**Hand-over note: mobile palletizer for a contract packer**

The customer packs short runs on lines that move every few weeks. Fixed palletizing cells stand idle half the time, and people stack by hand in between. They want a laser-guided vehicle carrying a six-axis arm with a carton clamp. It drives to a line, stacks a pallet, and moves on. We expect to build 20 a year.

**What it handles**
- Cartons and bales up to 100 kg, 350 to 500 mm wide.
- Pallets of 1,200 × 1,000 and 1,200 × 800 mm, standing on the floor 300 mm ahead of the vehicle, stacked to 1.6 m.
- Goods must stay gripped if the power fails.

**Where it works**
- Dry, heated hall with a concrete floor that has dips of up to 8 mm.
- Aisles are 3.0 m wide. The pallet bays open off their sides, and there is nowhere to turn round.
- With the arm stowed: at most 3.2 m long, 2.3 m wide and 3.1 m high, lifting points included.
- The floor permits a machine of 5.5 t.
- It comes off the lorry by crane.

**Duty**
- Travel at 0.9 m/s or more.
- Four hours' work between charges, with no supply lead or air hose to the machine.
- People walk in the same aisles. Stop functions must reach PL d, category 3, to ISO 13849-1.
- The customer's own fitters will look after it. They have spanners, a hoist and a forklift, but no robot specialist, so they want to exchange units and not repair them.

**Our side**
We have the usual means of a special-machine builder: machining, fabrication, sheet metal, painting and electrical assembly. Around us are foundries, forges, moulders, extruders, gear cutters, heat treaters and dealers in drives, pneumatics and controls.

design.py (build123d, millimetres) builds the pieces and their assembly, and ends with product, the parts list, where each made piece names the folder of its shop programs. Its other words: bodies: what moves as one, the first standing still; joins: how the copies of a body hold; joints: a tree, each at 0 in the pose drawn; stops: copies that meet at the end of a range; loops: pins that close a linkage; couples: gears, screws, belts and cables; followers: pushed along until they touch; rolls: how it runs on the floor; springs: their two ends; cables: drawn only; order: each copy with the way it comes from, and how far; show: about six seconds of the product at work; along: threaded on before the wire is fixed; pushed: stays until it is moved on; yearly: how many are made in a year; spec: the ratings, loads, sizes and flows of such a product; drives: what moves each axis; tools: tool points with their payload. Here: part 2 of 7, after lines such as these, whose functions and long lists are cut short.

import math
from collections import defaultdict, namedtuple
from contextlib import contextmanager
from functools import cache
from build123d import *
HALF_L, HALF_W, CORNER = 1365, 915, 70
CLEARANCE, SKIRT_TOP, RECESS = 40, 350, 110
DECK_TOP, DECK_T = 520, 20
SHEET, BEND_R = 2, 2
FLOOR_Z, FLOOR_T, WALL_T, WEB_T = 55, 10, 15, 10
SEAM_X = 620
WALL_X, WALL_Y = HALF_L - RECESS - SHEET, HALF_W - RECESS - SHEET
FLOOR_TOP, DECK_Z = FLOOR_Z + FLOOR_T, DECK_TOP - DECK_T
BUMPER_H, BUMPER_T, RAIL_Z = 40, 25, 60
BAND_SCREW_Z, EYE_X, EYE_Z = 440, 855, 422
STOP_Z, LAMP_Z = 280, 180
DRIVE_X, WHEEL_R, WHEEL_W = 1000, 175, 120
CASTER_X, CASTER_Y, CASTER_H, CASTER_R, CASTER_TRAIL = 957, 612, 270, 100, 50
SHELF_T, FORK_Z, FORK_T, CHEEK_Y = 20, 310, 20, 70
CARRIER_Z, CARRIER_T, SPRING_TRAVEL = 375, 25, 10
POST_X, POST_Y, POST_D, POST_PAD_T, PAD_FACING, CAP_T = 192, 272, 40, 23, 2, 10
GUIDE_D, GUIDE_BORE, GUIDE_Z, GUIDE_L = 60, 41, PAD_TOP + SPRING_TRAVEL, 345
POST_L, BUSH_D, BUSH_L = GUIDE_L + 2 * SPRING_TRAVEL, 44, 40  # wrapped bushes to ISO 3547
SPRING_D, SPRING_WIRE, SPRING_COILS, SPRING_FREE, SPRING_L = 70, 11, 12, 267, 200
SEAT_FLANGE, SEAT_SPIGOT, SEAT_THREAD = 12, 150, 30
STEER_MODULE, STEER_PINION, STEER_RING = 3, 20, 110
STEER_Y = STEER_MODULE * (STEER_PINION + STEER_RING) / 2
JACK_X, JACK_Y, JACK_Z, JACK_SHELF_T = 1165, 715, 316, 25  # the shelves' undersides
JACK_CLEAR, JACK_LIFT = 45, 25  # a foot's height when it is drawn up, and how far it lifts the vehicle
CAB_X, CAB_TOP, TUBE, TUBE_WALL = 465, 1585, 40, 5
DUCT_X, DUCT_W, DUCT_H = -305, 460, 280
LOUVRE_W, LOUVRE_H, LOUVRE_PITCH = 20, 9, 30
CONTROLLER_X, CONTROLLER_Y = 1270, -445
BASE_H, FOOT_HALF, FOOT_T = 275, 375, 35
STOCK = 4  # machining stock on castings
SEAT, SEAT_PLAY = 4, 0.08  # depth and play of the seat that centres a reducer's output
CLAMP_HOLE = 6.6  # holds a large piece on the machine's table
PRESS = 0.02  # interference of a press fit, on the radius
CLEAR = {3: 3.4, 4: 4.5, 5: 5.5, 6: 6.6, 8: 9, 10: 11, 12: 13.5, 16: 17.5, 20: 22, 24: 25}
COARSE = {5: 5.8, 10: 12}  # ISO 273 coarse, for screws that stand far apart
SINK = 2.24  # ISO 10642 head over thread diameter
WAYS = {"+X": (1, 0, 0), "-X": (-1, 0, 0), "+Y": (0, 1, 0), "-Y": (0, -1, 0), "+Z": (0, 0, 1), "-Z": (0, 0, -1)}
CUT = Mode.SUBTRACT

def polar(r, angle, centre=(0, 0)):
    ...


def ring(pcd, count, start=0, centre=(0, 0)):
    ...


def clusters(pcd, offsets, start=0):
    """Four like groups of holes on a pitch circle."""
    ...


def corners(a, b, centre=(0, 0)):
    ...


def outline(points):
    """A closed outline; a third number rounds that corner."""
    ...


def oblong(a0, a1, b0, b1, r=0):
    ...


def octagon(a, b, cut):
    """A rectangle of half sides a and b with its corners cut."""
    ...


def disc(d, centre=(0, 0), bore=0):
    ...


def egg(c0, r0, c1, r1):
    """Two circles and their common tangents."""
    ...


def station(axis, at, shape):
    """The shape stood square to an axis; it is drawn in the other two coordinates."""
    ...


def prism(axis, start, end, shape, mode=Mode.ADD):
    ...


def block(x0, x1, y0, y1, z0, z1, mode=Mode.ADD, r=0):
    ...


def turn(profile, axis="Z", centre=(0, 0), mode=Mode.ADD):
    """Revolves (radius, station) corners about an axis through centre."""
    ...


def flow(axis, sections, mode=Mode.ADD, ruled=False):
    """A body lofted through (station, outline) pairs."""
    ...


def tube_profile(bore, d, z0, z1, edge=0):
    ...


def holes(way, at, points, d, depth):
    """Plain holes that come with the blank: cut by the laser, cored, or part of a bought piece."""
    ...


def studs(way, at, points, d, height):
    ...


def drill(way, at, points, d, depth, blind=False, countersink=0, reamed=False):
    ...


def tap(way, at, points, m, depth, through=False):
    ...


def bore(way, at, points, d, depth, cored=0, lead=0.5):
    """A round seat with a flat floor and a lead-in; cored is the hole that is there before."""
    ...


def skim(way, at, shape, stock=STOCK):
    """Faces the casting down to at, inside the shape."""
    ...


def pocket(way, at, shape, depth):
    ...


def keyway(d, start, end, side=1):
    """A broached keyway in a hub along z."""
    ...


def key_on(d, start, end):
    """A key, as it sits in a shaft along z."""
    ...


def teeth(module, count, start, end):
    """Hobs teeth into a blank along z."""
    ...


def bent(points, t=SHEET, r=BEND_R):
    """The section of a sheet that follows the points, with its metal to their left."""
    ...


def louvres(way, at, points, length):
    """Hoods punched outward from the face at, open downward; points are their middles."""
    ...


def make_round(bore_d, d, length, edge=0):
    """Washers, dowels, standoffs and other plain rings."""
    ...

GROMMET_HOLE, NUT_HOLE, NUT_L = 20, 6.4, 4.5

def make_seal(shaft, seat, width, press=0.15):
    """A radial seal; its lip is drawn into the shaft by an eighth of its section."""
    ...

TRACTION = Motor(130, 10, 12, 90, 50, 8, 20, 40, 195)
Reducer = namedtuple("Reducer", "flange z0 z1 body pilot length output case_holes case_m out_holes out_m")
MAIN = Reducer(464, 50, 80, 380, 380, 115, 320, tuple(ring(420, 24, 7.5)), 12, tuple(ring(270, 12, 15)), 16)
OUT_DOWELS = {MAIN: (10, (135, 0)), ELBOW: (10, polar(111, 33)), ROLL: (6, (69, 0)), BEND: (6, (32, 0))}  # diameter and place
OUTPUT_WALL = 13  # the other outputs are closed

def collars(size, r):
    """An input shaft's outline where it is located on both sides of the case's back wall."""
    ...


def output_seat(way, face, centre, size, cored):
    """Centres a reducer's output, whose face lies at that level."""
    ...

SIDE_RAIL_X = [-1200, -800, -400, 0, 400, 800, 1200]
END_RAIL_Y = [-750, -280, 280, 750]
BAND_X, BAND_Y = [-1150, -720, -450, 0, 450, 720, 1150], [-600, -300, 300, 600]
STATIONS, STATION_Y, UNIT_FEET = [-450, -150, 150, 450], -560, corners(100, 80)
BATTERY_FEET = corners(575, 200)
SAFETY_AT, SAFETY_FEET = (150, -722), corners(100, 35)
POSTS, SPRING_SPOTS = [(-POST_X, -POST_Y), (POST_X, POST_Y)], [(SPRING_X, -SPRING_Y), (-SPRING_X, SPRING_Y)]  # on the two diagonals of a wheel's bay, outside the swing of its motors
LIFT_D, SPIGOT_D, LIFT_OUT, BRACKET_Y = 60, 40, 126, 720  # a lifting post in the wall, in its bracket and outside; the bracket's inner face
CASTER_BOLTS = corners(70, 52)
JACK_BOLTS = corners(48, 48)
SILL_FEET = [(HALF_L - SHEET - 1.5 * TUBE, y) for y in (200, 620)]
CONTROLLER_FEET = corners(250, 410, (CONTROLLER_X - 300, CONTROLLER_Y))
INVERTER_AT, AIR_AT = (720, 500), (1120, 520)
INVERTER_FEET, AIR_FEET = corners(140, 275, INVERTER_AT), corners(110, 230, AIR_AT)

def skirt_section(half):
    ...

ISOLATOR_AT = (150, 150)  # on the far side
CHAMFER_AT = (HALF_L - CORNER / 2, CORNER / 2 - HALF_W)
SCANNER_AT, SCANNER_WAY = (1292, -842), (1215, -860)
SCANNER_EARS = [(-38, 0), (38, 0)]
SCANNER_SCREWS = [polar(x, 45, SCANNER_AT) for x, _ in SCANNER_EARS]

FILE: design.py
def corner_skirt(hand):
    """hand 1 is the rear near corner; -1 is its mirror image, which carries a scanner."""
    flip = lambda points: [(hand * x, y) for x, y in points]
    span = lambda a, b: sorted((hand * a, hand * b))
    end, inner = HALF_L - CORNER, RECESS - HALF_W - 4
    with BuildPart() as skirt:
        prism("X", *span(SEAM_X + 1, WALL_X + SHEET), skirt_section(HALF_W))
        prism("X", *span(WALL_X, end - 8), bent([(inner, SKIRT_TOP), (-HALF_W, SKIRT_TOP), (-HALF_W, CLEARANCE)]))
        prism("Z", SKIRT_TOP - SHEET, SKIRT_TOP, outline(flip([(end - 10, inner), (end - 10, 6 - HALF_W), (end + 5, 6 - HALF_W), (HALF_L - 1, CORNER - HALF_W), (HALF_L - 1, inner)])[::hand]))
        prism("Z", CLEARANCE, SKIRT_TOP - 6, bent(flip([(end - 10, -HALF_W), (end, -HALF_W), (HALF_L - 1.5, CORNER - HALF_W - 1.5)])[::hand]))
        holes("-Y", RECESS - HALF_W, flip([(x, BAND_SCREW_Z) for x in BAND_X if x > SEAM_X]), CLEAR[6], SHEET)
        holes("-Y", RECESS - HALF_W, flip([(EYE_X, EYE_Z)]), LIFT_D + 3, SHEET)
        holes("-Y", -HALF_W, flip([(x, RAIL_Z) for x in SIDE_RAIL_X if x > SEAM_X]), CLEAR[5], SHEET)
        extrude(chamfer_frame(hand, STOP_Z) * disc(22.3), -SHEET, mode=CUT)
        extrude(chamfer_frame(hand, LAMP_Z) * disc(16.3), -SHEET, mode=CUT)
        if hand < 0:
            drill("+Z", SKIRT_TOP, flip(SCANNER_SCREWS), NUT_HOLE, SHEET)
            holes("+Z", SKIRT_TOP, flip([SCANNER_WAY]), GROMMET_HOLE, SHEET)
    return skirt.part


def chamfer_frame(hand, z):
    return Plane((hand * CHAMFER_AT[0], CHAMFER_AT[1], z), (1, hand, 0), (hand, -1, 0)).location


def make_corner_skirt():
    return corner_skirt(1)


def make_scanner_skirt():
    return corner_skirt(-1)


# The fittings of the end skirts, as (y, z) seen with that end at -x
DISPLAY_AT, DISPLAY_HOLE = (-10, 225), (170, 104)
EDGE_WAY = (-600, 75)  # the sensing edge's lead
FRONT_FITTINGS = {"button": (-193, 249), "key": (-193, 197), "aerial": (-143, 150), "buzzer": (144, 223)}
CHARGER_AT, CHARGER_HOLE, FLAP_AT, FLAP_HOLE = (-3, 185), (116, 66), (-170, 135), (110, 84)
REAR_FITTINGS = {"button": (-495, 222), "key": (-495, 167), "aerial": (-375, 140), "buzzer": (147, 222), "docking sensor": (-3, 322)}


def inset_studs(hole, at=(0, 0)):
    return corners(hole[0] / 2 + 7, hole[1] / 2 - 10, at)


def window(way, face, at, hole):
    prism("X", face, face - SHEET * WAYS[way][0], oblong(at[0] - hole[0] / 2, at[0] + hole[0] / 2, at[1] - hole[1] / 2, at[1] + hole[1] / 2, 3), CUT)
    holes(way, face, inset_studs(hole, at), CLEAR[4], SHEET)


def end_skirt(fittings, windows):
    half = HALF_W - RECESS - SHEET - 0.5
    with BuildPart() as skirt:
        prism("Y", -half, half, skirt_section(HALF_L))
        block(-HALF_L, SHEET - HALF_L, CORNER - HALF_W, HALF_W - CORNER, CLEARANCE, SKIRT_TOP - 6)
        holes("-X", RECESS - HALF_L, [(y, BAND_SCREW_Z) for y in BAND_Y], CLEAR[6], SHEET)
        holes("-X", -HALF_L, [(y, RAIL_Z) for y in END_RAIL_Y], CLEAR[5], SHEET)
        holes("-X", -HALF_L, list(fittings.values()), 16.3, SHEET)
        holes("-X", -HALF_L, [EDGE_WAY], 7, SHEET)
        for at, hole in windows:
            window("-X", -HALF_L, at, hole)
    return skirt.part


def make_front_skirt():
    return end_skirt(FRONT_FITTINGS, [(DISPLAY_AT, DISPLAY_HOLE)])


def make_rear_skirt():
    return end_skirt(REAR_FITTINGS, [(CHARGER_AT, CHARGER_HOLE), (FLAP_AT, FLAP_HOLE)])


def bumper_rail(half, screws):
    with BuildPart() as rail:
        block(-half, half, -10, 10, 0, 5)
        drill("+Z", 5, [(s, 0) for s in screws], CLEAR[5], 5, countersink=SINK * 5)
    return rail.part


def make_side_rail():
    return bumper_rail(1280, SIDE_RAIL_X)


def make_end_rail():
    return bumper_rail(830, END_RAIL_Y)


def make_bumper():
    """Half of the sensing edge."""
    a, b = HALF_L + BUMPER_T, HALF_W + BUMPER_T
    with BuildPart() as bumper:
        block(-a, a, -b, b, CLEARANCE, CLEARANCE + BUMPER_H, r=115)
        fillet(bumper.edges().filter_by(Axis.Z, reverse=True), 16)
        prism("Z", 0, 100, octagon(HALF_L, HALF_W, CORNER - 0.5), CUT)
        prism("Z", RAIL_Z - 10, RAIL_Z + 10, octagon(HALF_L + 5, HALF_W + 5, CORNER + 3), CUT)
        block(-0.5, a, -b, b, 0, 100, CUT)
    return bumper.part


def make_lifting_post():
    r, end = SPIGOT_D / 2, BRACKET_Y - WALL_Y
    with BuildPart() as post:
        turn([(0, end + 0.5), (r - 1, end + 0.5), (r, end + 1.5), (r, end + WALL_T), (LIFT_D / 2 - 1, end + WALL_T), (LIFT_D / 2, end + WALL_T + 1), (LIFT_D / 2, 10), (25, LIFT_OUT - 1), (24, LIFT_OUT), (0, LIFT_OUT)])
        tap("+Z", LIFT_OUT, [(0, 0)], 24, 41)
        tap("-Z", end + 0.5, [(0, 0)], 16, 30)
    return post.part


def make_eye_bolt():
    with BuildPart() as eye:
        turn([(0, -36), (12, -36), (12, 0), (24, 0), (24, 8), (14, 18), (0, 18)])
        with Locations(Pos(0, 0, 46) * Rot(90, 0, 0)):
            Torus(32, 8)
    return eye.part


def make_scanner_base():
    with BuildPart() as base:
        block(-50, 50, -12, 12, 0, 6, r=4)
        block(-30, 30, -30, 30, 0, 62, r=5)
        holes("+Z", 6, SCANNER_EARS, CLEAR[5], 6)
    return base.part


def make_scanner_head():
    with BuildPart() as head:
        turn([(0, 0), (24, 0), (27, 42), (27, 48, 3), (0, 48)])
    return head.part


def make_stop_button():
    with BuildPart() as button:
        turn([(0, 36), (20, 34, 5), (20, 16), (14, 14), (14, 0), (11, 0), (11, -12), (10, -12), (10, -40), (0, -40)])
    return button.part


@cache
def make_inset(w, h, proud, depth, screen=0):
    """A unit that four studs hold in a window of w x h: the panel's face is z = 0."""
    rim = 12
    with BuildPart() as inset:
        block(-w / 2 - rim, w / 2 + rim, -h / 2 - rim, h / 2 + rim, 0, proud, r=8)
        block(0.2 - w / 2, w / 2 - 0.2, 0.2 - h / 2, h / 2 - 0.2, -depth, 0, r=4)
        studs("-Z", 0, inset_studs((w, h)), 4, 8)
        if screen:
            block(screen - w / 2, w / 2 - screen, screen - h / 2, h / 2 - screen, proud - 2, proud, CUT)
    return inset.part


CONTACT_ROWS = (-26, 0, 26)


def make_charging_plate():
    with BuildPart() as plate:
        add(make_inset(*CHARGER_HOLE, 6, 50))
        for y in CONTACT_ROWS:
            block(-48, 48, y - 9, y + 9, 3, 6, CUT, r=4)
    return plate.part


def make_charging_contact():
    with BuildPart() as contact:
        block(-48, 48, -9, 9, -3, 4, r=4)
    return contact.part


def make_lamp():
    with BuildPart() as lamp:
        prism("Z", 0, 8, egg((0, -32), 14, (0, 32), 14))
        studs("-Z", 0, [(0, 0)], 16, 12)
    return lamp.part


def make_aerial():
    with BuildPart() as aerial:
        turn([(0, 20), (7, 20, 3), (11, 0), (8, 0), (8, -12), (0, -12)])
        turn([(0, 0), (6, 0), (5, 82, 3), (0, 82)], "Y", (0, 13))
    return aerial.part


# ---- Running gear; a module's origin is on the floor, on its steering axis
HUB = Reducer(204, 80, 95, 156, 90, 105, 126, tuple(clusters(180, (-15, 15))), 10, tuple(ring(92, 6)), 12)
HUB_FACE_Y, CHEEK_T = CHEEK_Y - HUB.z1, 25
RING_INNER_BOLTS = [polar(120, s * a) for a in (50, 77, 103, 130) for s in (1, -1)]
RING_OUTER_BOLTS = ring(296, 12, 15)
RING_Z, STEER_BOLTS, STEER_PILOT, RING_PINS = FORK_Z + FORK_T, corners(38, 38), 70, ring(240, 2, 63)  # a diamond pin, and a round one on the pinion's side
HEEL_W, HEEL_SCREWS = 42, [(x, CHEEK_Y + CHEEK_T + 22) for x in (-85, 85)]
CHEEK_SCREWS, FORK_WAYS = [(x, CHEEK_Y + CHEEK_T / 2) for x in (-45, -15, 15, 45)], [(-40, -82), (40, -82)]
CARRIER_CLAMPS = corners(130, 190)


def make_fork_plate():
    with BuildPart() as plate:
        prism("Z", 0, FORK_T, egg((0, 0), 152, (0, -STEER_Y), 68))
        block(-108, 108, CHEEK_Y, CHEEK_Y + CHEEK_T + HEEL_W + 3, 0, FORK_T, r=10)
        block(-118, 118, -64, 64, 0, FORK_T, CUT, r=15)
        for x, y in FORK_WAYS:  # cable ways
            block(x - 14, x + 14, y - 16, -60, 0, FORK_T, CUT, r=12)
        holes("+Z", FORK_T, [(0, -STEER_Y)], STEER_PILOT - 4, FORK_T)
        bore("-Z", 0, [(0, -STEER_Y)], STEER_PILOT, FORK_T, STEER_PILOT - 4)  # centres the steering motor, and passes its pinion
        drill("-Z", 0, RING_PINS, 10, FORK_T, reamed=True)
        drill("+Z", FORK_T, CHEEK_SCREWS, CLEAR[12], FORK_T)
        tap("+Z", FORK_T, HEEL_SCREWS, 16, FORK_T, through=True)
        tap("+Z", FORK_T, RING_INNER_BOLTS, 10, FORK_T, through=True)
        tap("+Z", FORK_T, [(x, y - STEER_Y) for x, y in STEER_BOLTS], 8, FORK_T, through=True)
    return plate.part


def make_fork_cheek():
    with BuildPart() as cheek:
        prism("Z", 0, CHEEK_T, outline([(-105, FORK_Z - WHEEL_R), (-105, -104, 60), (105, -104, 60), (105, FORK_Z - WHEEL_R)]))
        holes("+Z", CHEEK_T, [(0, 0)], HUB.pilot - 4, CHEEK_T)
        bore("+Z", CHEEK_T, [(0, 0)], HUB.pilot, CHEEK_T, HUB.pilot - 4)
        tap("+Z", CHEEK_T, HUB.case_holes, HUB.case_m, CHEEK_T, through=True)
        tap("+Z", CHEEK_T, corners(TRACTION.bolt, TRACTION.bolt), TRACTION.m, CHEEK_T, through=True)
        tap("+Y", FORK_Z - WHEEL_R, [(x, CHEEK_T / 2) for x, _ in CHEEK_SCREWS], 12, 24)
    return cheek.part


def make_cheek_heel():
    """Welded flush with the cheek's top edge. The wheel tips the cheek about its inner edge; the heel's two screws hold it on a lever of 47, with 23 kN each in a skid."""
    with BuildPart() as heel:
        block(-105, 105, 0, HEEL_W, 0, CHEEK_T)
        drill("+Z", CHEEK_T, [(x, y - CHEEK_Y - CHEEK_T) for x, y in HEEL_SCREWS], CLEAR[16], CHEEK_T)
    return heel.part


def make_hub_input():
    with BuildPart() as shaft:
        turn([(0, OUTPUT_WALL + 1), (17, OUTPUT_WALL + 1), *collars(HUB, 17), (17, HUB.length + 1), (17, HUB.length + 8), (0, HUB.length + 8)])
        holes("+Z", HUB.length + 8, [(0, 0)], TRACTION.shaft, 36)
        keyway(TRACTION.shaft, HUB.length - 28, HUB.length + 8)
    return shaft.part


def make_wheel_rim():
    half = WHEEL_W / 2
    with BuildPart() as rim:
        turn([(20, HUB_FACE_Y), (20, HUB_FACE_Y - 15), (136, HUB_FACE_Y - 15), (136, -half), (150, -half), (150, half), (136, half), (136, HUB_FACE_Y)])
        holes("+Z", HUB_FACE_Y, HUB.out_holes, CLEAR[HUB.out_m], 15)
    return rim.part


def make_tyre():
    half = WHEEL_W / 2
    with BuildPart() as tyre:
        turn([(150, -half), (WHEEL_R, 3 - half, 6), (WHEEL_R, half - 3, 6), (150, half)])
    return tyre.part


def make_slewing_inner():
    with BuildPart() as inner:
        turn([(106, 0), (135, 0), (135, 18), (139, 22), (135, 26), (135, 40), (106, 40)])
        holes("+Z", 40, RING_INNER_BOLTS, CLEAR[10], 40)
        holes("-Z", 0, RING_PINS, 10, 14)
    return inner.part


def make_slewing_outer():
    tip = STEER_MODULE * (STEER_RING + 2) / 2
    with BuildPart() as outer:
        turn([(135.1, 5), (tip, 5), (tip, 40), (159, 40), (159, 45), (135.1, 45), (135.1, 26), (139.1, 22), (135.1, 18)])
        teeth(STEER_MODULE, STEER_RING, 5, 40)
        holes("+Z", 45, RING_OUTER_BOLTS, 10, 20)
    return outer.part


def make_steering_case():
    with BuildPart() as case:
        prism("Z", -15, 0, octagon(48, 48, 4))
        turn(tube_profile(20.1, STEER_PILOT - 0.03, 0, 5, 0.5))
        turn([(0, -12), (38, -12), (38, -95), (40, -95), (40, -180), (30, -182), (30, -212, 4), (0, -212)])
        holes("+Z", 0, STEER_BOLTS, CLEAR[8], 15)
        turn([(0, 0), (10.05, 0), (10.05, -20), (16, -20), (16, -40.1), (0, -40.1)], mode=CUT)
    return case.part


def make_steering_shaft():
    with BuildPart() as shaft:
        turn([(0, 60), (9.5, 60), (10, 59.5), (10, -20.05), (15.9, -20.05), (15.9, -40), (0, -40)])
        key_on(20, 30, 57)
    return shaft.part


def make_steering_pinion():
    return spur_gear(STEER_MODULE, STEER_PINION, 20, 34)


def make_carrier():
    arm = [(182, 110, 60), (235, 190, 30), (235, 317, 25), (120, 317, 30), (70, 225, 40)]
    half = arm + [(-x, y, r) for x, y, r in arm[::-1]]
    with BuildPart() as carrier:
        prism("Z", 0, CARRIER_T, outline(half + [(-x, -y, r) for x, y, r in half]))
        holes("+Z", CARRIER_T, [(0, 0)], 264, CARRIER_T)
        holes("+Z", CARRIER_T, POSTS, 34, CARRIER_T)
        bore("+Z", CARRIER_T, POSTS, GUIDE_D + 0.1, CARRIER_T, 34)
        drill("+Z", CARRIER_T, SPRING_SPOTS, CLEAR[16], CARRIER_T)
        drill("+Z", CARRIER_T, RING_OUTER_BOLTS, CLEAR[10], CARRIER_T)
        drill("+Z", CARRIER_T, CARRIER_CLAMPS, CLAMP_HOLE, CARRIER_T)
    return carrier.part


def make_guide_tube():
    """Welded through the carrier, it reaches down beside the wheel: the floor lies 0.8 guide lengths below its middle, and its bushes bear 1.8 times the wheel's pull, 2.5 MPa in a skid.
    Its foot meets the pad, and its top the post's cap, at the ends of the wheel's travel."""
    r, seat = GUIDE_D / 2, BUSH_D / 2
    end = [(GUIDE_BORE / 2, BUSH_L + 1), (seat, BUSH_L + 1), (seat, 0.8), (seat + 0.5, 0), (r - 1, 0), (r, 1)]
    with BuildPart() as tube:
        turn(end + [(x, GUIDE_L - z) for x, z in end[::-1]])
    return tube.part


def make_guide_bush():
    return make_round(POST_D + 0.06, BUSH_D + 2 * PRESS, BUSH_L, 0.5)


def make_guide_post():
    with BuildPart() as post:
        turn(tube_profile(0, POST_D - 0.01, 0, POST_L, 1))
        holes("-Z", 0, [(0, 0)], 16, 32)
        holes("+Z", POST_L, [(0, 0)], 16, 32)
    return post.part


def make_post_cap():
    with BuildPart() as cap:
        prism("Z", 0, CAP_T, disc(GUIDE_D, bore=CLEAR[16]))
    return cap.part


def make_wheel_spring():
    return make_round(SPRING_D - 2 * SPRING_WIRE, SPRING_D, SPRING_L)


def make_spring_seat():
    """A pin spanner screws it up the carrier's long bolt, from below: that winds up the spring and sets the wheel's load. Its spigot guides the coils."""
    r, spigot = SPRING_D / 2, SPRING_D / 2 - SPRING_WIRE - 1
    with BuildPart() as seat:
        turn([(0, -SEAT_FLANGE), (r - 1, -SEAT_FLANGE), (r, 1 - SEAT_FLANGE), (r, 0), (spigot, 0), (spigot, SEAT_SPIGOT - 10), (spigot - 3, SEAT_SPIGOT), (0, SEAT_SPIGOT)])
        tap("+Z", SEAT_SPIGOT, [(0, 0)], 16, SEAT_THREAD, through=True)
        drill("-Z", -SEAT_FLANGE, [(0, 0)], 25, SEAT_FLANGE + SEAT_SPIGOT - SEAT_THREAD, blind=True)
        drill("-Z", -SEAT_FLANGE, ring(48, 2), 6, 6, blind=True)
    return seat.part


def make_caster_plate():
    with BuildPart() as plate:
        block(-88, 88, -70, 70, CASTER_H - 16, CASTER_H, r=12)
        turn([(0, CASTER_H - 16), (30, CASTER_H - 16), (30, CASTER_H - 28), (42, CASTER_H - 28), (42, CASTER_H - 36), (0, CASTER_H - 36)])
        holes("+Z", CASTER_H, CASTER_BOLTS, CLEAR[16], 16)
    return plate.part


def make_caster_fork():
    top = CASTER_H - 16.05
    with BuildPart() as fork:
        turn([(0, CASTER_H - 52), (56, CASTER_H - 52), (56, top), (30.05, top), (30.05, CASTER_H - 27.95), (42.05, CASTER_H - 27.95), (42.05, CASTER_H - 36.05), (0, CASTER_H - 36.05)])
        prism("Y", -12, 12, outline([(-45, CASTER_H - 50), (CASTER_TRAIL - 35, CASTER_R - 35, 25), (CASTER_TRAIL + 38, CASTER_R - 35, 30), (45, CASTER_H - 50)]))
        holes("+Y", 12, [(CASTER_TRAIL, CASTER_R)], 30.1, 24)
    return fork.part


def make_caster_wheels():
    one = [(15, 12.1), (30, 12.1), (32, 16), (CASTER_R, 16, 5), (CASTER_R, 66, 5), (78, 66), (74, 50), (34, 50), (30, 66), (0, 66)]
    with BuildPart() as wheels:
        turn([(r, -z, *f) for r, z, *f in one[::-1]] + one)
    return wheels.part


JACK_FLANGE, JACK_MOUTH, JACK_TOP = 16, JACK_CLEAR + 30, 470
PISTON_Z = JACK_MOUTH + 105  # underside of the ram's nut, drawn up


def make_jack_case():
    with BuildPart() as case:
        turn([(27.55, JACK_MOUTH), (40, JACK_MOUTH), (40, JACK_TOP, 4), (0, JACK_TOP), (0, PISTON_Z + 40), (33, PISTON_Z + 40), (33, PISTON_Z - JACK_CLEAR - JACK_LIFT), (27.55, PISTON_Z - JACK_CLEAR - JACK_LIFT)])
        block(-65, 65, -65, 65, JACK_Z - JACK_FLANGE, JACK_Z, r=10)
        holes("+Z", JACK_Z, JACK_BOLTS, CLEAR[12], JACK_FLANGE)
    return case.part


def make_jack_ram():
    with BuildPart() as ram:
        turn([(0, JACK_CLEAR), (55, JACK_CLEAR, 2), (55, JACK_CLEAR + 12), (27.5, JACK_CLEAR + 24), (27.5, PISTON_Z), (32.95, PISTON_Z), (32.95, PISTON_Z + 40), (0, PISTON_Z + 40)])
    return ram.part


# ---- Battery and electrical units under the deck
BATTERY_SOCKET, BATTERY_SIGNALS = (420, 230), (-200, 230)  # their plugs are pulled through the long webs' windows


def make_battery():
    with BuildPart() as battery:
        block(-550, 550, -270, 270, 0, 330, r=15)
        block(-595, 595, -230, 230, 0, 6)
        holes("+Z", 6, BATTERY_FEET, COARSE[10], 6)
        prism("Y", 240, 270, Pos(BATTERY_SOCKET[0], BATTERY_SOCKET[1] - FLOOR_Z) * oblong(-40, 40, -20, 20, 4), CUT)
        holes("-Y", -270, [(BATTERY_SIGNALS[0], BATTERY_SIGNALS[1] - FLOOR_Z)], 24, 15)
    return battery.part


UNIT_H = {"Wheel servo drive": 80, "Vehicle controller": 70, "Contactor box": 150, "DC converter": 60}
SOCKET_X, SOCKET_ROWS, UNIT_HALF = (-55, 0, 55), (55, 0, -55), 88
SAFETY_H, SAFETY_ROWS, FUSES_H = 100, (16, -16), 70


def make_unit(name, fins=0):
    """An electrical unit on its base plate, with its sockets on top."""
    height = UNIT_H[name]
    with BuildPart() as unit:
        block(-110, 110, -92, 92, 0, 4, r=6)
        block(-UNIT_HALF, UNIT_HALF, -UNIT_HALF, UNIT_HALF, 4, height, r=5)
        holes("+Z", 4, UNIT_FEET, CLEAR[6], 4)
        if fins:
            with Locations(*[(-70 + 140 * k / (fins - 1), -35, height + 10) for k in range(fins)]):
                Box(4, 100, 20)
        with Locations(*[(x, y, height + 7) for x in SOCKET_X for y in SOCKET_ROWS[:1 if fins else 3]]):
            Box(40, 22, 14)
    return unit.part


def make_contactor_box():
    with BuildPart() as box:
        add(make_unit("Contactor box"))
        prism("Y", -UNIT_HALF, 22 - UNIT_HALF, Pos(0, ISOLATOR_AT[1] - FLOOR_TOP) * oblong(-4.1, 4.1, -4.1, 4.1), CUT)
    return box.part


def narrow_unit(height, rows):
    block(-110, 110, -47, 47, 0, 4, r=6)
    block(-UNIT_HALF, UNIT_HALF, -43, 43, 4, height, r=5)
    holes("+Z", 4, SAFETY_FEET, CLEAR[6], 4)
    for x in SOCKET_X:
        for y in rows:
            block(x - 22, x + 22, y - 11, y + 11, height, height + 14)


def make_safety_controller():
    with BuildPart() as unit:
        narrow_unit(SAFETY_H, SAFETY_ROWS)
    return unit.part

def make_fuse_block():
    """Its six holders face the side wall's opening."""
    with BuildPart() as unit:
        narrow_unit(FUSES_H, (0,))
        studs("-Y", -43, [(26 * k - 65, 45) for k in range(6)], 16, 10)
    return unit.part


RELAY_POSTS, RELAY_PLUGS = corners(78, 48), [(x, y) for y in (44, -44) for x in (-60, -29, 0, 29, 60)]


def make_board_tray():
    with BuildPart() as tray:
        prism("X", -110, 110, bent([(-98, 30), (-98, 0), (98, 0), (98, 30)]))
        holes("+Z", SHEET, UNIT_FEET, CLEAR[6], SHEET)
        drill("+Z", SHEET, RELAY_POSTS, 4.2, SHEET)
    return tray.part


def make_stop_relay_board():
    with BuildPart() as board:
        block(-84, 84, -54, 54, 0, 1.6)
        holes("+Z", 1.6, RELAY_POSTS, 3.2, 1.6)
    return board.part


# ================================================================ Cabinet
FRAME_TOP, FRAME_Y = CAB_TOP - SHEET, HALF_W - SHEET - TUBE / 2
FRONT_POST_X, BACK_POST_X, REAR_X = CAB_X + SHEET + TUBE / 2, HALF_L - CORNER - SHEET - TUBE / 2, HALF_L - SHEET - TUBE / 2
SIDE_RAIL_MID, SIDE_RAIL_HALF = (FRONT_POST_X + BACK_POST_X) / 2, (BACK_POST_X - FRONT_POST_X - TUBE) / 2
POST_H, RAIL_LEVELS = FRAME_TOP - DECK_TOP, (DECK_TOP + TUBE / 2, FRAME_TOP - TUBE / 2)
POST_SCREWS, CROSS_SCREWS, RAIL_SCREWS = (-480, 0, 480), (-845, -430, 0, 430, 845), (-268, 268)
JAMB_Y, SILL_T = HALF_W - CORNER - TUBE / 2, 8
TOP_ROWS = [1490 - LOUVRE_PITCH * k for k in range(4)]
SIDE_LOUVRES = {130: [(x, z) for x in (875, 1030, 1185) for z in TOP_ROWS], 180: [(1118, top - LOUVRE_PITCH * k) for top in (1028, 782) for k in range(5)]}
FRONT_LOUVRES = {160: [(y, z) for y in (-125, -320, -515, -710) for z in TOP_ROWS],
                 130: [(-753, 1175 - LOUVRE_PITCH * k) for k in range(17)] + [(723, 925 - LOUVRE_PITCH * k) for k in range(8)]}
FAN_AT, FAN_SCREWS = (1118, 722), corners(104, 85)
CAMERA_AT, CAMERA_SCREWS, ROOF_AERIAL = (95, 1500), [(205, 1455), (205, 1530)], (575, -185)
DUCT_SCREWS = [(s * (DUCT_W / 2 - 16), DECK_TOP + z) for s in (1, -1) for z in (80, 220)]
DOOR_Y0, DOOR_Y1, DOOR_Z0, DOOR_Z1, DOOR_X = TUBE / 2 + 3, JAMB_Y - TUBE / 2 - 3, DECK_TOP + SILL_T + 3, FRAME_TOP - TUBE - 3, HALF_L - SHEET
LOCK_AT, METER_AT, METER_HOLE = (722, 1030), (112, 1396), (116, 50)
HINGE_AT, HINGE_Z, DOOR_SWING = (DOOR_X + 8, TUBE / 2 + 1.5), (640, 1450), 131
DOOR_FLANGE, TONGUE_AT, STUD_FLANGE, STUD_H = 20, TUBE + 0.05, 3, 15
DUCT_WAY, DUCT_WAY_SIZE, DOOR_STUD = (0, DECK_TOP + 150), (360, 180, 0), (90, 600)


def frame_tube(half, side_screws=(), feet=(0,)):
    """A box tube along x; panels are screwed to its -y face. A foot's screw passes the top wall and clamps the bottom one; elsewhere its holes vent the tube"""
    with BuildPart() as tube:
        inside = TUBE / 2 - TUBE_WALL
        prism("X", -half, half, oblong(-TUBE / 2, TUBE / 2, -TUBE / 2, TUBE / 2, 2 * TUBE_WALL) - oblong(-inside, inside, -inside, inside, TUBE_WALL))
        if side_screws:
            tap("-Y", -TUBE / 2, [(s, 0) for s in side_screws], 5, TUBE_WALL, through=True)
        drill("+Z", TUBE / 2, [(s, 0) for s in feet], 15, TUBE_WALL)
        drill("-Z", -TUBE / 2, [(s, 0) for s in feet], 10, TUBE_WALL)
    return tube.part


def make_corner_post():
    return frame_tube(POST_H / 2, POST_SCREWS, (-300,))


def make_door_post():
    return frame_tube((POST_H - TUBE - SILL_T) / 2)


def make_cross_rail():
    return frame_tube(FRAME_Y - TUBE / 2, CROSS_SCREWS, (-700, -300, 300, 700))


def make_flank_rail():
    return frame_tube(SIDE_RAIL_HALF, RAIL_SCREWS, (-170, 170))


def make_lintel():
    return frame_tube(HALF_W - CORNER)


def make_sill():
    with BuildPart() as sill:
        block(-1.5 * TUBE, TUBE / 2, -TUBE / 2, JAMB_Y + TUBE / 2, 0, SILL_T)
        drill("+Z", SILL_T, [(x - REAR_X, y) for x, y in SILL_FEET], CLEAR[8], SILL_T, countersink=SINK * 8)
    return sill.part


def make_roof():
    a, b, c = HALF_L - SHEET, HALF_W - SHEET, CORNER
    with BuildPart() as roof:
        prism("Z", 0, SHEET, outline([(CAB_X + SHEET, -b), (a - c, -b), (a, c - b), (a, b - c), (a - c, b), (CAB_X + SHEET, b)]))
        holes("+Z", SHEET, [ROOF_AERIAL], 16.3, SHEET)
    return roof.part


def flank_screws():
    return [(SIDE_RAIL_MID + s, z) for s in RAIL_SCREWS for z in RAIL_LEVELS] + [(x, DECK_TOP + POST_H / 2 + s) for x in (FRONT_POST_X, BACK_POST_X) for s in POST_SCREWS]


def flank_panel(side):
    way, y = ("-Y", -HALF_W) if side < 0 else ("+Y", HALF_W)
    with BuildPart() as panel:
        prism("Z", DECK_TOP + 0.5, CAB_TOP, bent([(CAB_X + SHEET, y), (HALF_L - CORNER, y), (HALF_L - 1.5, side * (HALF_W - CORNER + 1.5))][::-side]))
        holes(way, y, flank_screws(), CLEAR[5], SHEET)
        holes(way, y, [(FAN_AT[0] + a, FAN_AT[1] + b) for a, b in FAN_SCREWS], CLEAR[4], SHEET)
        for length, points in SIDE_LOUVRES.items():
            louvres(way, y, points, length)
    return panel.part


def make_near_panel():
    return flank_panel(-1)


def make_far_panel():
    return flank_panel(1)


def make_front_panel():
    with BuildPart() as panel:
        block(CAB_X, CAB_X + SHEET, -HALF_W, HALF_W, DECK_TOP + 0.5, CAB_TOP)
        (y, z), (w, h, _) = DUCT_WAY, DUCT_WAY_SIZE
        block(CAB_X, CAB_X + SHEET, y - w / 2, y + w / 2, z - h / 2, z + h / 2, CUT)
        holes("-X", CAB_X, [(y, z) for y in CROSS_SCREWS for z in RAIL_LEVELS], COARSE[5], SHEET)
        holes("-X", CAB_X, DUCT_SCREWS + CAMERA_SCREWS, CLEAR[5], SHEET)
        holes("-X", CAB_X, [CAMERA_AT], GROMMET_HOLE, SHEET)
        for length, points in FRONT_LOUVRES.items():
            louvres("-X", CAB_X, points, length)
    return panel.part


def make_duct():
    half, top = DUCT_W / 2, DECK_TOP + DUCT_H
    with BuildPart() as duct:
        prism("X", DUCT_X, CAB_X - 6, bent([(half, DECK_TOP), (half, top), (-half, top), (-half, DECK_TOP)]))
        for s in (1, -1):
            prism("Z", DECK_TOP + 10, top - 10, bent([(CAB_X - 20, s * half), (CAB_X, s * half), (CAB_X, s * (half - 28))][::-s]))
        drill("+X", CAB_X, DUCT_SCREWS, NUT_HOLE, SHEET)
    return duct.part


def make_door():
    back = DOOR_X - DOOR_FLANGE
    with BuildPart() as door:
        prism("Z", DOOR_Z0 + 6, DOOR_Z1 - 6, bent([(back, DOOR_Y0), (DOOR_X, DOOR_Y0), (DOOR_X, DOOR_Y1), (back, DOOR_Y1)]))
        prism("Y", DOOR_Y0 + 6, DOOR_Y1 - 6, bent([(back, DOOR_Z0), (DOOR_X, DOOR_Z0), (DOOR_X, DOOR_Z1), (back, DOOR_Z1)]))
        holes("+X", DOOR_X, [LOCK_AT], 22.3, SHEET)
        window("+X", DOOR_X, METER_AT, METER_HOLE)
    return door.part


def make_earth_stud():
    with BuildPart() as earth_stud:
        turn([(0, 0), (8, 0), (8, STUD_FLANGE), (3, STUD_FLANGE), (3, STUD_H - 0.5), (2.5, STUD_H), (0, STUD_H)])
    return earth_stud.part


def make_door_stop():
    with BuildPart() as stop:
        block(0, 15, -20, 0, -40, 40)
    return stop.part


def dog(r0, r1, start, end):
    """A sector that ends a turn."""
    with BuildSketch() as sector:
        with BuildLine():
            ThreePointArc(*[polar(r1, a) for a in (start, (start + end) / 2, end)])
            Line(polar(r1, end), polar(r0, end))
            ThreePointArc(*[polar(r0, a) for a in (end, (start + end) / 2, start)])
            Line(polar(r0, start), polar(r1, start))
        make_face()
    return sector.sketch


def make_hinge_pin_leaf():
    with BuildPart() as leaf:
        turn([(0, -35), (7, -35), (7, 0), (3.5, 0), (3.5, 35.1), (6, 35.1), (6, 38), (0, 38)])
        block(-8, -3, -22, -2, -35, -2)
    return leaf.part


def make_hinge_eye_leaf():
    with BuildPart() as leaf:
        turn(tube_profile(7.1, 14, 0.05, 35))
        block(-8, -4.5, 3, 26, 2, 35)
    return leaf.part


def make_lock_case():
    with BuildPart() as case:
        block(-19, 19, -55, 55, 0, 5, r=5)
        turn([(0, 0), (11, 0), (11, -14), (10, -14), (10, -32), (0, -32)])
        holes("+Z", 5, [(0, 0)], 12.1, 37)
        prism("Z", -35.5, -32, dog(6.5, 10, 0, 135))
    return case.part


def make_lock_cam():
    with BuildPart() as cam:
        turn([(0, 10), (10, 10, 2), (10, 5.05), (6, 5.05), (6, -36), (10, -36), (10, -TONGUE_AT), (0, -TONGUE_AT)])
        prism("Z", -37, -32.05, dog(5, 9.5, 225, 360))
        block(-4, 4, -4, 4, -TONGUE_AT - 3.5, -TONGUE_AT)
        block(-3, 3, -10, 10, 10, 18)
        holes("-Z", -TONGUE_AT - 3.5, [(0, 0)], 6, 12)
    return cam.part


def make_lock_tongue():
    with BuildPart() as tongue:
        prism("Z", 0, 4, egg((0, 0), 15, (100, 0), 10))
        block(-4.1, 4.1, -4.1, 4.1, 0, 4, CUT)
    return tongue.part


def make_camera_bracket():
    y, z = CAMERA_AT
    with BuildPart() as bracket:
        prism("Z", z - 65, z + 50, bent([(CAB_X - 85, y + 62), (CAB_X, y + 62), (CAB_X, y + 130)]))
        drill("+X", CAB_X, CAMERA_SCREWS, NUT_HOLE, SHEET)
        holes("-Y", y + 62, [(CAB_X - 50, z - 35), (CAB_X - 50, z + 25)], CLEAR[5], SHEET)
    return bracket.part


def make_camera():
    with BuildPart() as camera:
        prism("Y", -55, 62, outline([(-20, -60, 4), (-20, 92, 4), (-82, 92, 4), (-82, 30), (-58, 20), (-58, -45), (-82, -50), (-82, -60)]))
        studs("-X", -58, [(-20, -12), (28, -12)], 30, 12)
        holes("+Y", 62, [(-50, -35), (-50, 25)], 5, 12)
    return camera.part


def make_fan():
    with BuildPart() as fan:
        block(-114, 114, -95, 95, 0, 50, r=8)
        turn(tube_profile(60, 170, 0, 50), mode=Mode.SUBTRACT)
        with PolarLocations(55, 5):
            with Locations(Pos(0, 0, 25) * Rot(30, 0, 0)):
                Box(66, 50, 3)
        holes("-Z", 0, FAN_SCREWS, 4, 10)
    return fan.part


# ---- Arm controller: its origin is on the deck, below the middle of its door's face
PENDANT_Y, PENDANT_HALF, PENDANT_TILT, PENDANT_FOOT = 300, 118, 15, (112, 622)
HOLDER_SCREWS = [(PENDANT_Y + s, 925) for s in (-70, 70)]
REST_SCREWS, REST_T = [(PENDANT_Y + s, 560) for s in (-60, 60)], 3
SWITCH_PLATES, KNOBS = [(80, 488), (80, 244)], [(-245, 884), (-42, 621)]
STRIP_Y, HOOK_D, HOOK_R, HOOK_SIZE, HOOK_Z = 285, 7, 12, (45, 64, 55), (172, 488)  # a hook's reach, width and height
STRIP_SCREWS = [(STRIP_Y, z) for z in (240, 420)]


def make_controller():
    with BuildPart() as controller:
        block(-560, -22, -395, 395, 100, 960, r=4)
        block(-22, 0, -393, 393, 102, 712, r=3)
        block(-22, 0, -393, 393, 720, 945, r=3)
        for x, y in corners(250, 375, (-300, 0)):
            block(x - 25, x + 25, y - 20, y + 20, 0, 100)
            block(x - 25, x + 25, *sorted((y, y + math.copysign(47, y))), 0, 6)
        holes("+Z", 6, [(x - CONTROLLER_X, y - CONTROLLER_Y) for x, y in CONTROLLER_FEET], CLEAR[8], 6)
        prism("X", 0, 10, oblong(-150, 10, 785, 870, 12))  # port cover
        prism("Y", -146, -130, outline([(0, 270), (24, 275, 8), (24, 425, 8), (0, 430), (0, 415), (14, 412), (14, 288), (0, 285)]))  # handle
        for z in (290, 535):
            prism("X", -2, 0, oblong(0, 158, z, z + 130), CUT)
        holes("+X", 0, HOLDER_SCREWS + REST_SCREWS + STRIP_SCREWS, 6, 12)
        holes("+X", 0, KNOBS + [(y + s, z) for y, z in SWITCH_PLATES for s in (-50, 50)], 12, 10)
    return controller.part


def make_switch_plate():
    with BuildPart() as plate:
        block(-76, 76, -22, 22, 0, 6, r=3)
        studs("-Z", 0, [(-50, 0), (50, 0)], 12, 9)
        holes("+Z", 6, [(-62, 0)], 8, 5)
    return plate.part


def make_switch_lever():
    with BuildPart() as lever:
        prism("Z", 0, 26, outline([(-22, 16, 4), (-22, -6), (0, -6), (0, -26, 4), (20, -26, 4), (20, 16, 4)]))
        studs("-Z", 0, [(0, 0)], 8, 4.5)
    return lever.part


def make_knob():
    with BuildPart() as knob:
        turn([(0, -9), (6, -9), (6, 0), (30, 0), (30, 10), (18, 14), (18, 36, 5), (0, 36)])
    return knob.part


def pendant_point(along, out):
    """In the controller's x and z: up the pendant's back from its foot, and out from it."""
    return polar(out, PENDANT_TILT, polar(along, 90 + PENDANT_TILT, PENDANT_FOOT))


def make_pendant_holder():
    knee = pendant_point(262, -SHEET)
    with BuildPart() as holder:
        prism("Y", PENDANT_Y - 100, PENDANT_Y + 100, bent([(0, 944), (0, knee[1]), knee, pendant_point(-SHEET, -SHEET), pendant_point(-SHEET, 62), pendant_point(22, 62)]))
        holes("+X", SHEET, HOLDER_SCREWS, CLEAR[6], SHEET)
    return holder.part


def make_pendant():
    """The screen looks along +z; y runs up from its foot."""
    w = PENDANT_HALF
    with BuildPart() as pendant:
        prism("Z", 0, 54, outline([(-w + 14, 3, 14), (w - 14, 3, 14), (w, 260, 40), (w - 50, 335, 25), (50 - w, 335, 25), (-w, 260, 40)]))
        chamfer(pendant.edges().group_by(Axis.Z)[-1], 6)
        block(-60, 60, 0, 10, 4, 40)
        block(-66, 66, 36, 250, 51, 54, CUT)
        with Locations(*[(s * 85, 50 + 20 * k, 55) for s in (1, -1) for k in range(10)]):
            Box(13, 12, 3)
        studs("+Z", 54, [(-40, 290)], 26, 12)
    return pendant.part


def make_pendant_screen():
    with BuildPart() as screen:
        block(-65, 65, 37, 249, 51, 53)
    return screen.part


def make_pendant_stop():
    with BuildPart() as stop:
        turn([(0, 54), (10, 54), (10, 62), (16, 64), (16, 74, 4), (0, 74)], centre=(38, 296))
    return stop.part


def make_cable_rest():
    with BuildPart() as rest:
        prism("Y", PENDANT_Y - 100, PENDANT_Y + 100, bent([(0, 600), (0, 468), (102, 430), (140, 338), (182, 362)], REST_T))
        for s in (1, -1):
            prism("X", 0, REST_T, outline([(PENDANT_Y + s * 100, 570), (PENDANT_Y + s * 100, 600), (PENDANT_Y + s * 70, 600)][::s]), CUT)
        holes("+X", REST_T, REST_SCREWS, CLEAR[6], REST_T)
    return rest.part


def make_hook_strip():
    with BuildPart() as strip:
        prism("X", 0, SHEET, oblong(STRIP_Y - 50, STRIP_Y + 50, 150, 462, 12))
        holes("+X", SHEET, STRIP_SCREWS, CLEAR[6], SHEET)
    return strip.part


def make_cable_hook():
    reach, width, height = HOOK_SIZE
    with BuildPart() as hook:
        with BuildLine() as path:
            half = [(0, -width / 2, 0), (reach, -width / 2, 0), (reach, -width / 2, height)]
            FilletPolyline(*half, *[(x, -y, z) for x, y, z in half[::-1]], radius=HOOK_R)
        sweep(station("X", 0, disc(HOOK_D, (-width / 2, 0))), path.line)
    return hook.part


def floor_unit(at, feet):
    """The base plate of a unit that stands on the deck."""
    a, b = feet[-1][0] - at[0], feet[-1][1] - at[1]
    block(-a - 15, a + 15, -b - 15, b + 15, 0, 6, r=8)
    holes("+Z", 6, corners(a, b), CLEAR[8], 6)


def make_inverter():
    with BuildPart() as inverter:
        floor_unit(INVERTER_AT, INVERTER_FEET)
        block(-150, 150, -250, 250, 6, 720, r=8)
        with Locations(*[(-158, -210 + 30 * k, 420) for k in range(15)]):
            Box(16, 5, 500)
    return inverter.part


def make_air_unit():  # compressor on its tank
    with BuildPart() as air:
        floor_unit(AIR_AT, AIR_FEET)
        turn([(0, -205), (115, -205, 60), (115, 205, 60), (0, 205)], "Y", (0, 135))
        for y in (-110, 110):
            block(-70, 70, y - 10, y + 10, 6, 280)
        turn([(0, -160), (70, -160, 10), (70, 160, 10), (0, 160)], "Y", (0, 335))
        studs("+Z", 380, [(0, -105), (0, 105)], 80, 80)
    return air.part


# ================================================================ Arm: base
FOOT_BOLTS = corners(335, 235) + corners(235, 335)  # eight M24
FOOT_PINS = [(-335, 150), (335, -195)]  # a round pin and a diamond pin
COLLAR_POSTS = corners(280, 280)
LOOP_X, LOOP_BOLTS = 195, [(-140, -348), (-90, -348)]
BOX_FRONT, BOX_BACK, BOX_HALF, BOX_TOP, BOX_BOLTS = 250, 465, 180, 320, [(355, -140), (355, 140)]
BASE_CLAMPS = ring(700, 4)
CABLE_TUBE_D, CABLE_TUBE_Z, CABLE_TUBE_L = 85, 250, 205
SEAL_D, SEAL_W, GEAR_ROOM_TOP = 100, 9, 78  # the first axis's spur gears run in its reducer's oil
COLLAR_MID, COLLAR_TOP, COLLAR_T, COLLAR_HALF, COLLAR_HOLE = 172, 277, 30, 398, 214

# The first axis's stop: a screw's head under the column drags a slider against a buffer, two degrees past each limit. Its channel is screwed and pinned to a ledge of the base.
# It is sized for 70 kN, twice the motor's peak: 90 MPa on the two pins' holes, 50 MPa in the ledge. A buffer takes 230 J; the loaded arm brings 195 at the 20 degrees a second that it is held to there
TRAIL_R, TRAIL_AT, TRAIL, TRACK_HALF, TRACK_T = 272, 128, 14.4, 47, 12
CHANNEL_W, CHANNEL_CORNER, FOOT_SWEEP, BUFFER_SWEEP, SLIDER_FOOT, SLIDER_H, DOG_W, DOG_L = 50, 6, 13, 12, COLLAR_T - 0.5, 85, 30, 40
DOG_HALF, CHANNEL_HALF = math.degrees(DOG_L / 2 / TRAIL_R), TRAIL + FOOT_SWEEP + BUFFER_SWEEP
LEDGE_R, LEDGE_TOP, LEDGE_T = 248, COLLAR_TOP - TRACK_T, 30
LEDGE_SCREWS, LEDGE_PINS = [polar(225, TRAIL_AT + a) for a in (-42, -30, -12, 0, 12, 30, 42)], [polar(225, TRAIL_AT + a) for a in (-22, 22)]
TRACK_SCREWS = [polar(TRAIL_R + r, TRAIL_AT + s * a) for r, angles in ((-37, (6, 17, 36)), (37, (6, 19, 32))) for a in angles for s in (1, -1)]
STOP_SCREW = polar(TRAIL_R, TRAIL_AT - 180)


def make_base():
    with BuildPart() as base:
        flow("Z", [(-STOCK, oblong(-FOOT_HALF, FOOT_HALF, -FOOT_HALF, FOOT_HALF, 130)), (FOOT_T + STOCK, oblong(1 - FOOT_HALF, FOOT_HALF - 1, 1 - FOOT_HALF, FOOT_HALF - 1, 129))], ruled=True)
        turn([(0, 20), (322, 20), (318, 50), (200, 175, 90), (196, BASE_H - 8), (178, BASE_H - 6), (177, BASE_H + SEAT + STOCK), (0, BASE_H + SEAT + STOCK)])
        prism("Z", LEDGE_TOP - LEDGE_T, LEDGE_TOP + STOCK, dog(185, LEDGE_R, TRAIL_AT - TRACK_HALF, TRAIL_AT + TRACK_HALF))
        turn([(0, -STOCK), (298, -STOCK), (296, 42), (180, 165, 100), (176, BASE_H - 30, 8), (0, BASE_H - 30)], mode=CUT)
        for axis in "XY":  # reliefs between the four feet
            prism(axis, -FOOT_HALF - 1, FOOT_HALF + 1, outline([(-150, -STOCK), (150, -STOCK), (130, 14, 12), (-130, 14, 12)]), CUT)
        for k in range(4):  # for a crowbar, under each corner
            prism("Z", -STOCK, 14, Rot(0, 0, 45 + 90 * k) * oblong(450, 490, -28, 28, 8), CUT)
        holes("+Z", BASE_H + SEAT + STOCK, [(0, 0)], CABLE_TUBE_D - 2 * STOCK, 45)
        holes("+X", 330, [(0, 150)], 100, 180)  # cable way to the connection box
        holes("+Z", FOOT_T + STOCK, BASE_CLAMPS, 24, 11)
        drill("+Z", FOOT_T + STOCK - 11, BASE_CLAMPS, CLAMP_HOLE, 15)
        skim("-Z", 0, oblong(-FOOT_HALF - 2, FOOT_HALF + 2, -FOOT_HALF - 2, FOOT_HALF + 2))
        skim("+Z", BASE_H + SEAT, disc(360))
        skim("+Z", LEDGE_TOP, disc(2 * LEDGE_R + 8, bore=364))
        tap("+Z", LEDGE_TOP, LEDGE_SCREWS, 12, LEDGE_T, through=True)
        drill("+Z", LEDGE_TOP, LEDGE_PINS, 20, LEDGE_T, reamed=True)
        skim("+Z", FOOT_T, oblong(-FOOT_HALF - 2, FOOT_HALF + 2, -FOOT_HALF - 2, FOOT_HALF + 2) - disc(650))
        output_seat("+Z", BASE_H, (0, 0), MAIN, CABLE_TUBE_D - 2 * STOCK)
        bore("+Z", BASE_H, [(0, 0)], CABLE_TUBE_D + 0.05, BASE_H - CABLE_TUBE_Z, CABLE_TUBE_D - 2 * STOCK)
        drill("+Z", BASE_H, [OUT_DOWELS[MAIN][1]], 10, 30, reamed=True)
        drill("+Z", BASE_H, MAIN.out_holes, CLEAR[MAIN.out_m], 30)
        drill("+Z", FOOT_T, FOOT_BOLTS, CLEAR[24], FOOT_T)
        drill("+Z", FOOT_T, FOOT_PINS, 20, FOOT_T, reamed=True)
        tap("+Z", FOOT_T, COLLAR_POSTS, 16, FOOT_T, through=True)
        tap("+Z", FOOT_T, [(i * x, j * y) for x, y in LOOP_BOLTS for i in (1, -1) for j in (1, -1)], 16, FOOT_T, through=True)
        tap("+Z", FOOT_T, BOX_BOLTS, 8, 16)
    return base.part


def make_cable_tube():  # keeps the harness off the turning centre gear; the seal slides over its taper onto a hard, ground track
    r = CABLE_TUBE_D / 2
    with BuildPart() as tube:
        turn([(r - 3, 0), (r - 0.5, 0), (r, 0.5), (r, CABLE_TUBE_L - 5), (r - 1.5, CABLE_TUBE_L), (r - 3, CABLE_TUBE_L)])
    return tube.part


def make_shaft_seal():  # runs on the cable tube
    return make_seal(CABLE_TUBE_D, SEAL_D, SEAL_W)


def make_tube_bush():
    r = CABLE_TUBE_D / 2
    with BuildPart() as bush:
        turn([(r - 6, 3, 2.5), (r - 1.5, 3), (r - 1.5, 0), (r - 2.7, 0), (r - 2.7, -11), (r - 4, -12), (r - 6, -12)])
    return bush.part


# ---- The black collar: two welded halves round the base, with the fork loops; the far top plate is the stop's channel
COLLAR_NEAR, COLLAR_FAR, COLLAR_FRONT, LOWER_WEB_Y, LOWER_WEB_Z = 355, 262, 310, 322, 60
CHANNEL_CLAMPS = [(-275, 225), (-270, 14), (60, 240), (190, 150)]


def make_collar_shelf():
    with BuildPart() as shelf:
        prism("Z", 0, COLLAR_T, outline([(-COLLAR_HALF, -1), (-COLLAR_HALF, 80 - COLLAR_HALF), (80 - COLLAR_HALF, -COLLAR_HALF), (COLLAR_HALF - 80, -COLLAR_HALF),
                                          (COLLAR_HALF, 80 - COLLAR_HALF), (COLLAR_HALF, -BOX_HALF - 6), (0, -BOX_HALF - 6), (0, -1)]))
        holes("+Z", COLLAR_T, [(0, 0)], 2 * COLLAR_HOLE + 10, COLLAR_T)
        drill("+Z", COLLAR_T, [p for p in COLLAR_POSTS if p[1] < 0], CLEAR[16], COLLAR_T)
        drill("+Z", COLLAR_T, [(-320, -218)], 12, COLLAR_T)
    return shelf.part


def track_outline(inner):
    return dog(inner, TRAIL_R + 50, TRAIL_AT - TRACK_HALF, TRAIL_AT + TRACK_HALF) & oblong(-COLLAR_FRONT, COLLAR_FRONT, 0, 400)


def make_track_floor():
    with BuildPart() as floor:
        prism("Z", 0, TRACK_T, track_outline(COLLAR_HOLE - 10))
        drill("+Z", TRACK_T, LEDGE_SCREWS, CLEAR[12], TRACK_T)
        drill("+Z", TRACK_T, LEDGE_PINS, 20, TRACK_T, reamed=True)
    return floor.part


def make_stop_track():
    """Covers the channel; the slider's dog stands up through its slot."""
    half = TRAIL + DOG_HALF + 5
    with BuildPart() as track:
        prism("Z", 0, TRACK_T, track_outline(TRAIL_R - 50))
        prism("Z", 0, TRACK_T, dog(TRAIL_R - DOG_W / 2 - 1, TRAIL_R + DOG_W / 2 + 1.5, TRAIL_AT - half, TRAIL_AT + half), CUT)
        drill("+Z", TRACK_T, TRACK_SCREWS, CLEAR[10], TRACK_T, countersink=SINK * 10)
    return track.part


def slider_foot():
    return dog(TRAIL_R - CHANNEL_W / 2 + 0.3, TRAIL_R + CHANNEL_W / 2 - 0.3, -FOOT_SWEEP, FOOT_SWEEP)


def slider_dog():
    return oblong(TRAIL_R - DOG_W / 2, TRAIL_R + DOG_W / 2, -DOG_L / 2, DOG_L / 2, 4)


def make_stop_slider():
    """Of quenched and tempered bar: 70 kN bend its dog with 460 MPa."""
    with BuildPart() as slider:
        prism("Z", 0, SLIDER_FOOT, slider_foot())
        prism("Z", SLIDER_FOOT, SLIDER_H, slider_dog())
    return slider.part


def make_stop_buffer():
    """Squeezed by a quarter it fills the channel, and then stiffens steeply."""
    lean = math.tan(math.radians(BUFFER_SWEEP / 2))
    with BuildPart() as buffer:
        prism("Z", 0, 25, outline([(TRAIL_R + r, s * (TRAIL_R + r) * lean, CHANNEL_CORNER - 1) for r, s in ((-23, -1), (22, -1), (22, 1), (-23, 1))]))
    return buffer.part


GAUGE_POST_Z = 28


def make_gauge_post():
    with BuildPart() as post:
        block(-15, 0, -15, 15, 0, 39)
        tap("+X", 0, [(0, GAUGE_POST_Z)], 10, 15, through=True)
    return post.part


def collar_top(width, side):
    edge = [(-COLLAR_FRONT, 1), (-COLLAR_FRONT, width - 20), (20 - COLLAR_FRONT, width), (205, width), (205, 190), (235, 165), (235, 115), (0, 115), (0, 1)]
    prism("Z", 0, COLLAR_T, outline([(x, side * y) for x, y in edge][::-side]))
    holes("+Z", COLLAR_T, [(0, 0)], 2 * COLLAR_HOLE - 20, COLLAR_T)
    drill("+Z", COLLAR_T, [(110, side * (width - 30))], 14, COLLAR_T)


def make_collar_top_near():
    with BuildPart() as top:
        collar_top(COLLAR_NEAR, -1)
        drill("+Z", COLLAR_T, [(-205, 45 - COLLAR_NEAR)], 14, COLLAR_T)
    return top.part


def channel(stock=0):
    """The slot for the slider and its two buffers."""
    half, sweep = CHANNEL_W / 2 - stock, CHANNEL_HALF - math.degrees(stock / TRAIL_R)
    slot = dog(TRAIL_R - half, TRAIL_R + half, TRAIL_AT - sweep, TRAIL_AT + sweep).face()
    return slot.fillet_2d(CHANNEL_CORNER, slot.vertices())


def make_collar_top_far():
    with BuildPart() as top:
        collar_top(COLLAR_FAR, 1)
        prism("Z", 0, COLLAR_T, track_outline(COLLAR_HOLE))
        prism("Z", 0, COLLAR_T, channel(stock=3), CUT)
        pocket("+Z", COLLAR_T, channel(), COLLAR_T + 0.5)
        drill("+Z", COLLAR_T, CHANNEL_CLAMPS, CLAMP_HOLE, COLLAR_T)
        drill("+Z", COLLAR_T, LEDGE_SCREWS, CLEAR[12], COLLAR_T, countersink=SINK * 12)
        drill("+Z", COLLAR_T, LEDGE_PINS, 20, COLLAR_T, reamed=True)
        tap("+Z", COLLAR_T, TRACK_SCREWS, 10, 21)
    return top.part


def make_collar_upper_web():
    with BuildPart() as web:
        block(-165, 165, 0, COLLAR_TOP - COLLAR_MID - COLLAR_T, 0, 15)
    return web.part


def make_collar_lower_web():
    with BuildPart() as web:
        block(-165, 165, 0, COLLAR_MID - LOWER_WEB_Z, 0, 15)
    return web.part


def make_collar_gusset():
    with BuildPart() as gusset:
        prism("Z", 0, 15, outline([(0, 0), (0, -110), (40, -110, 30), (150, -20, 60), (165, 0)]))
    return gusset.part
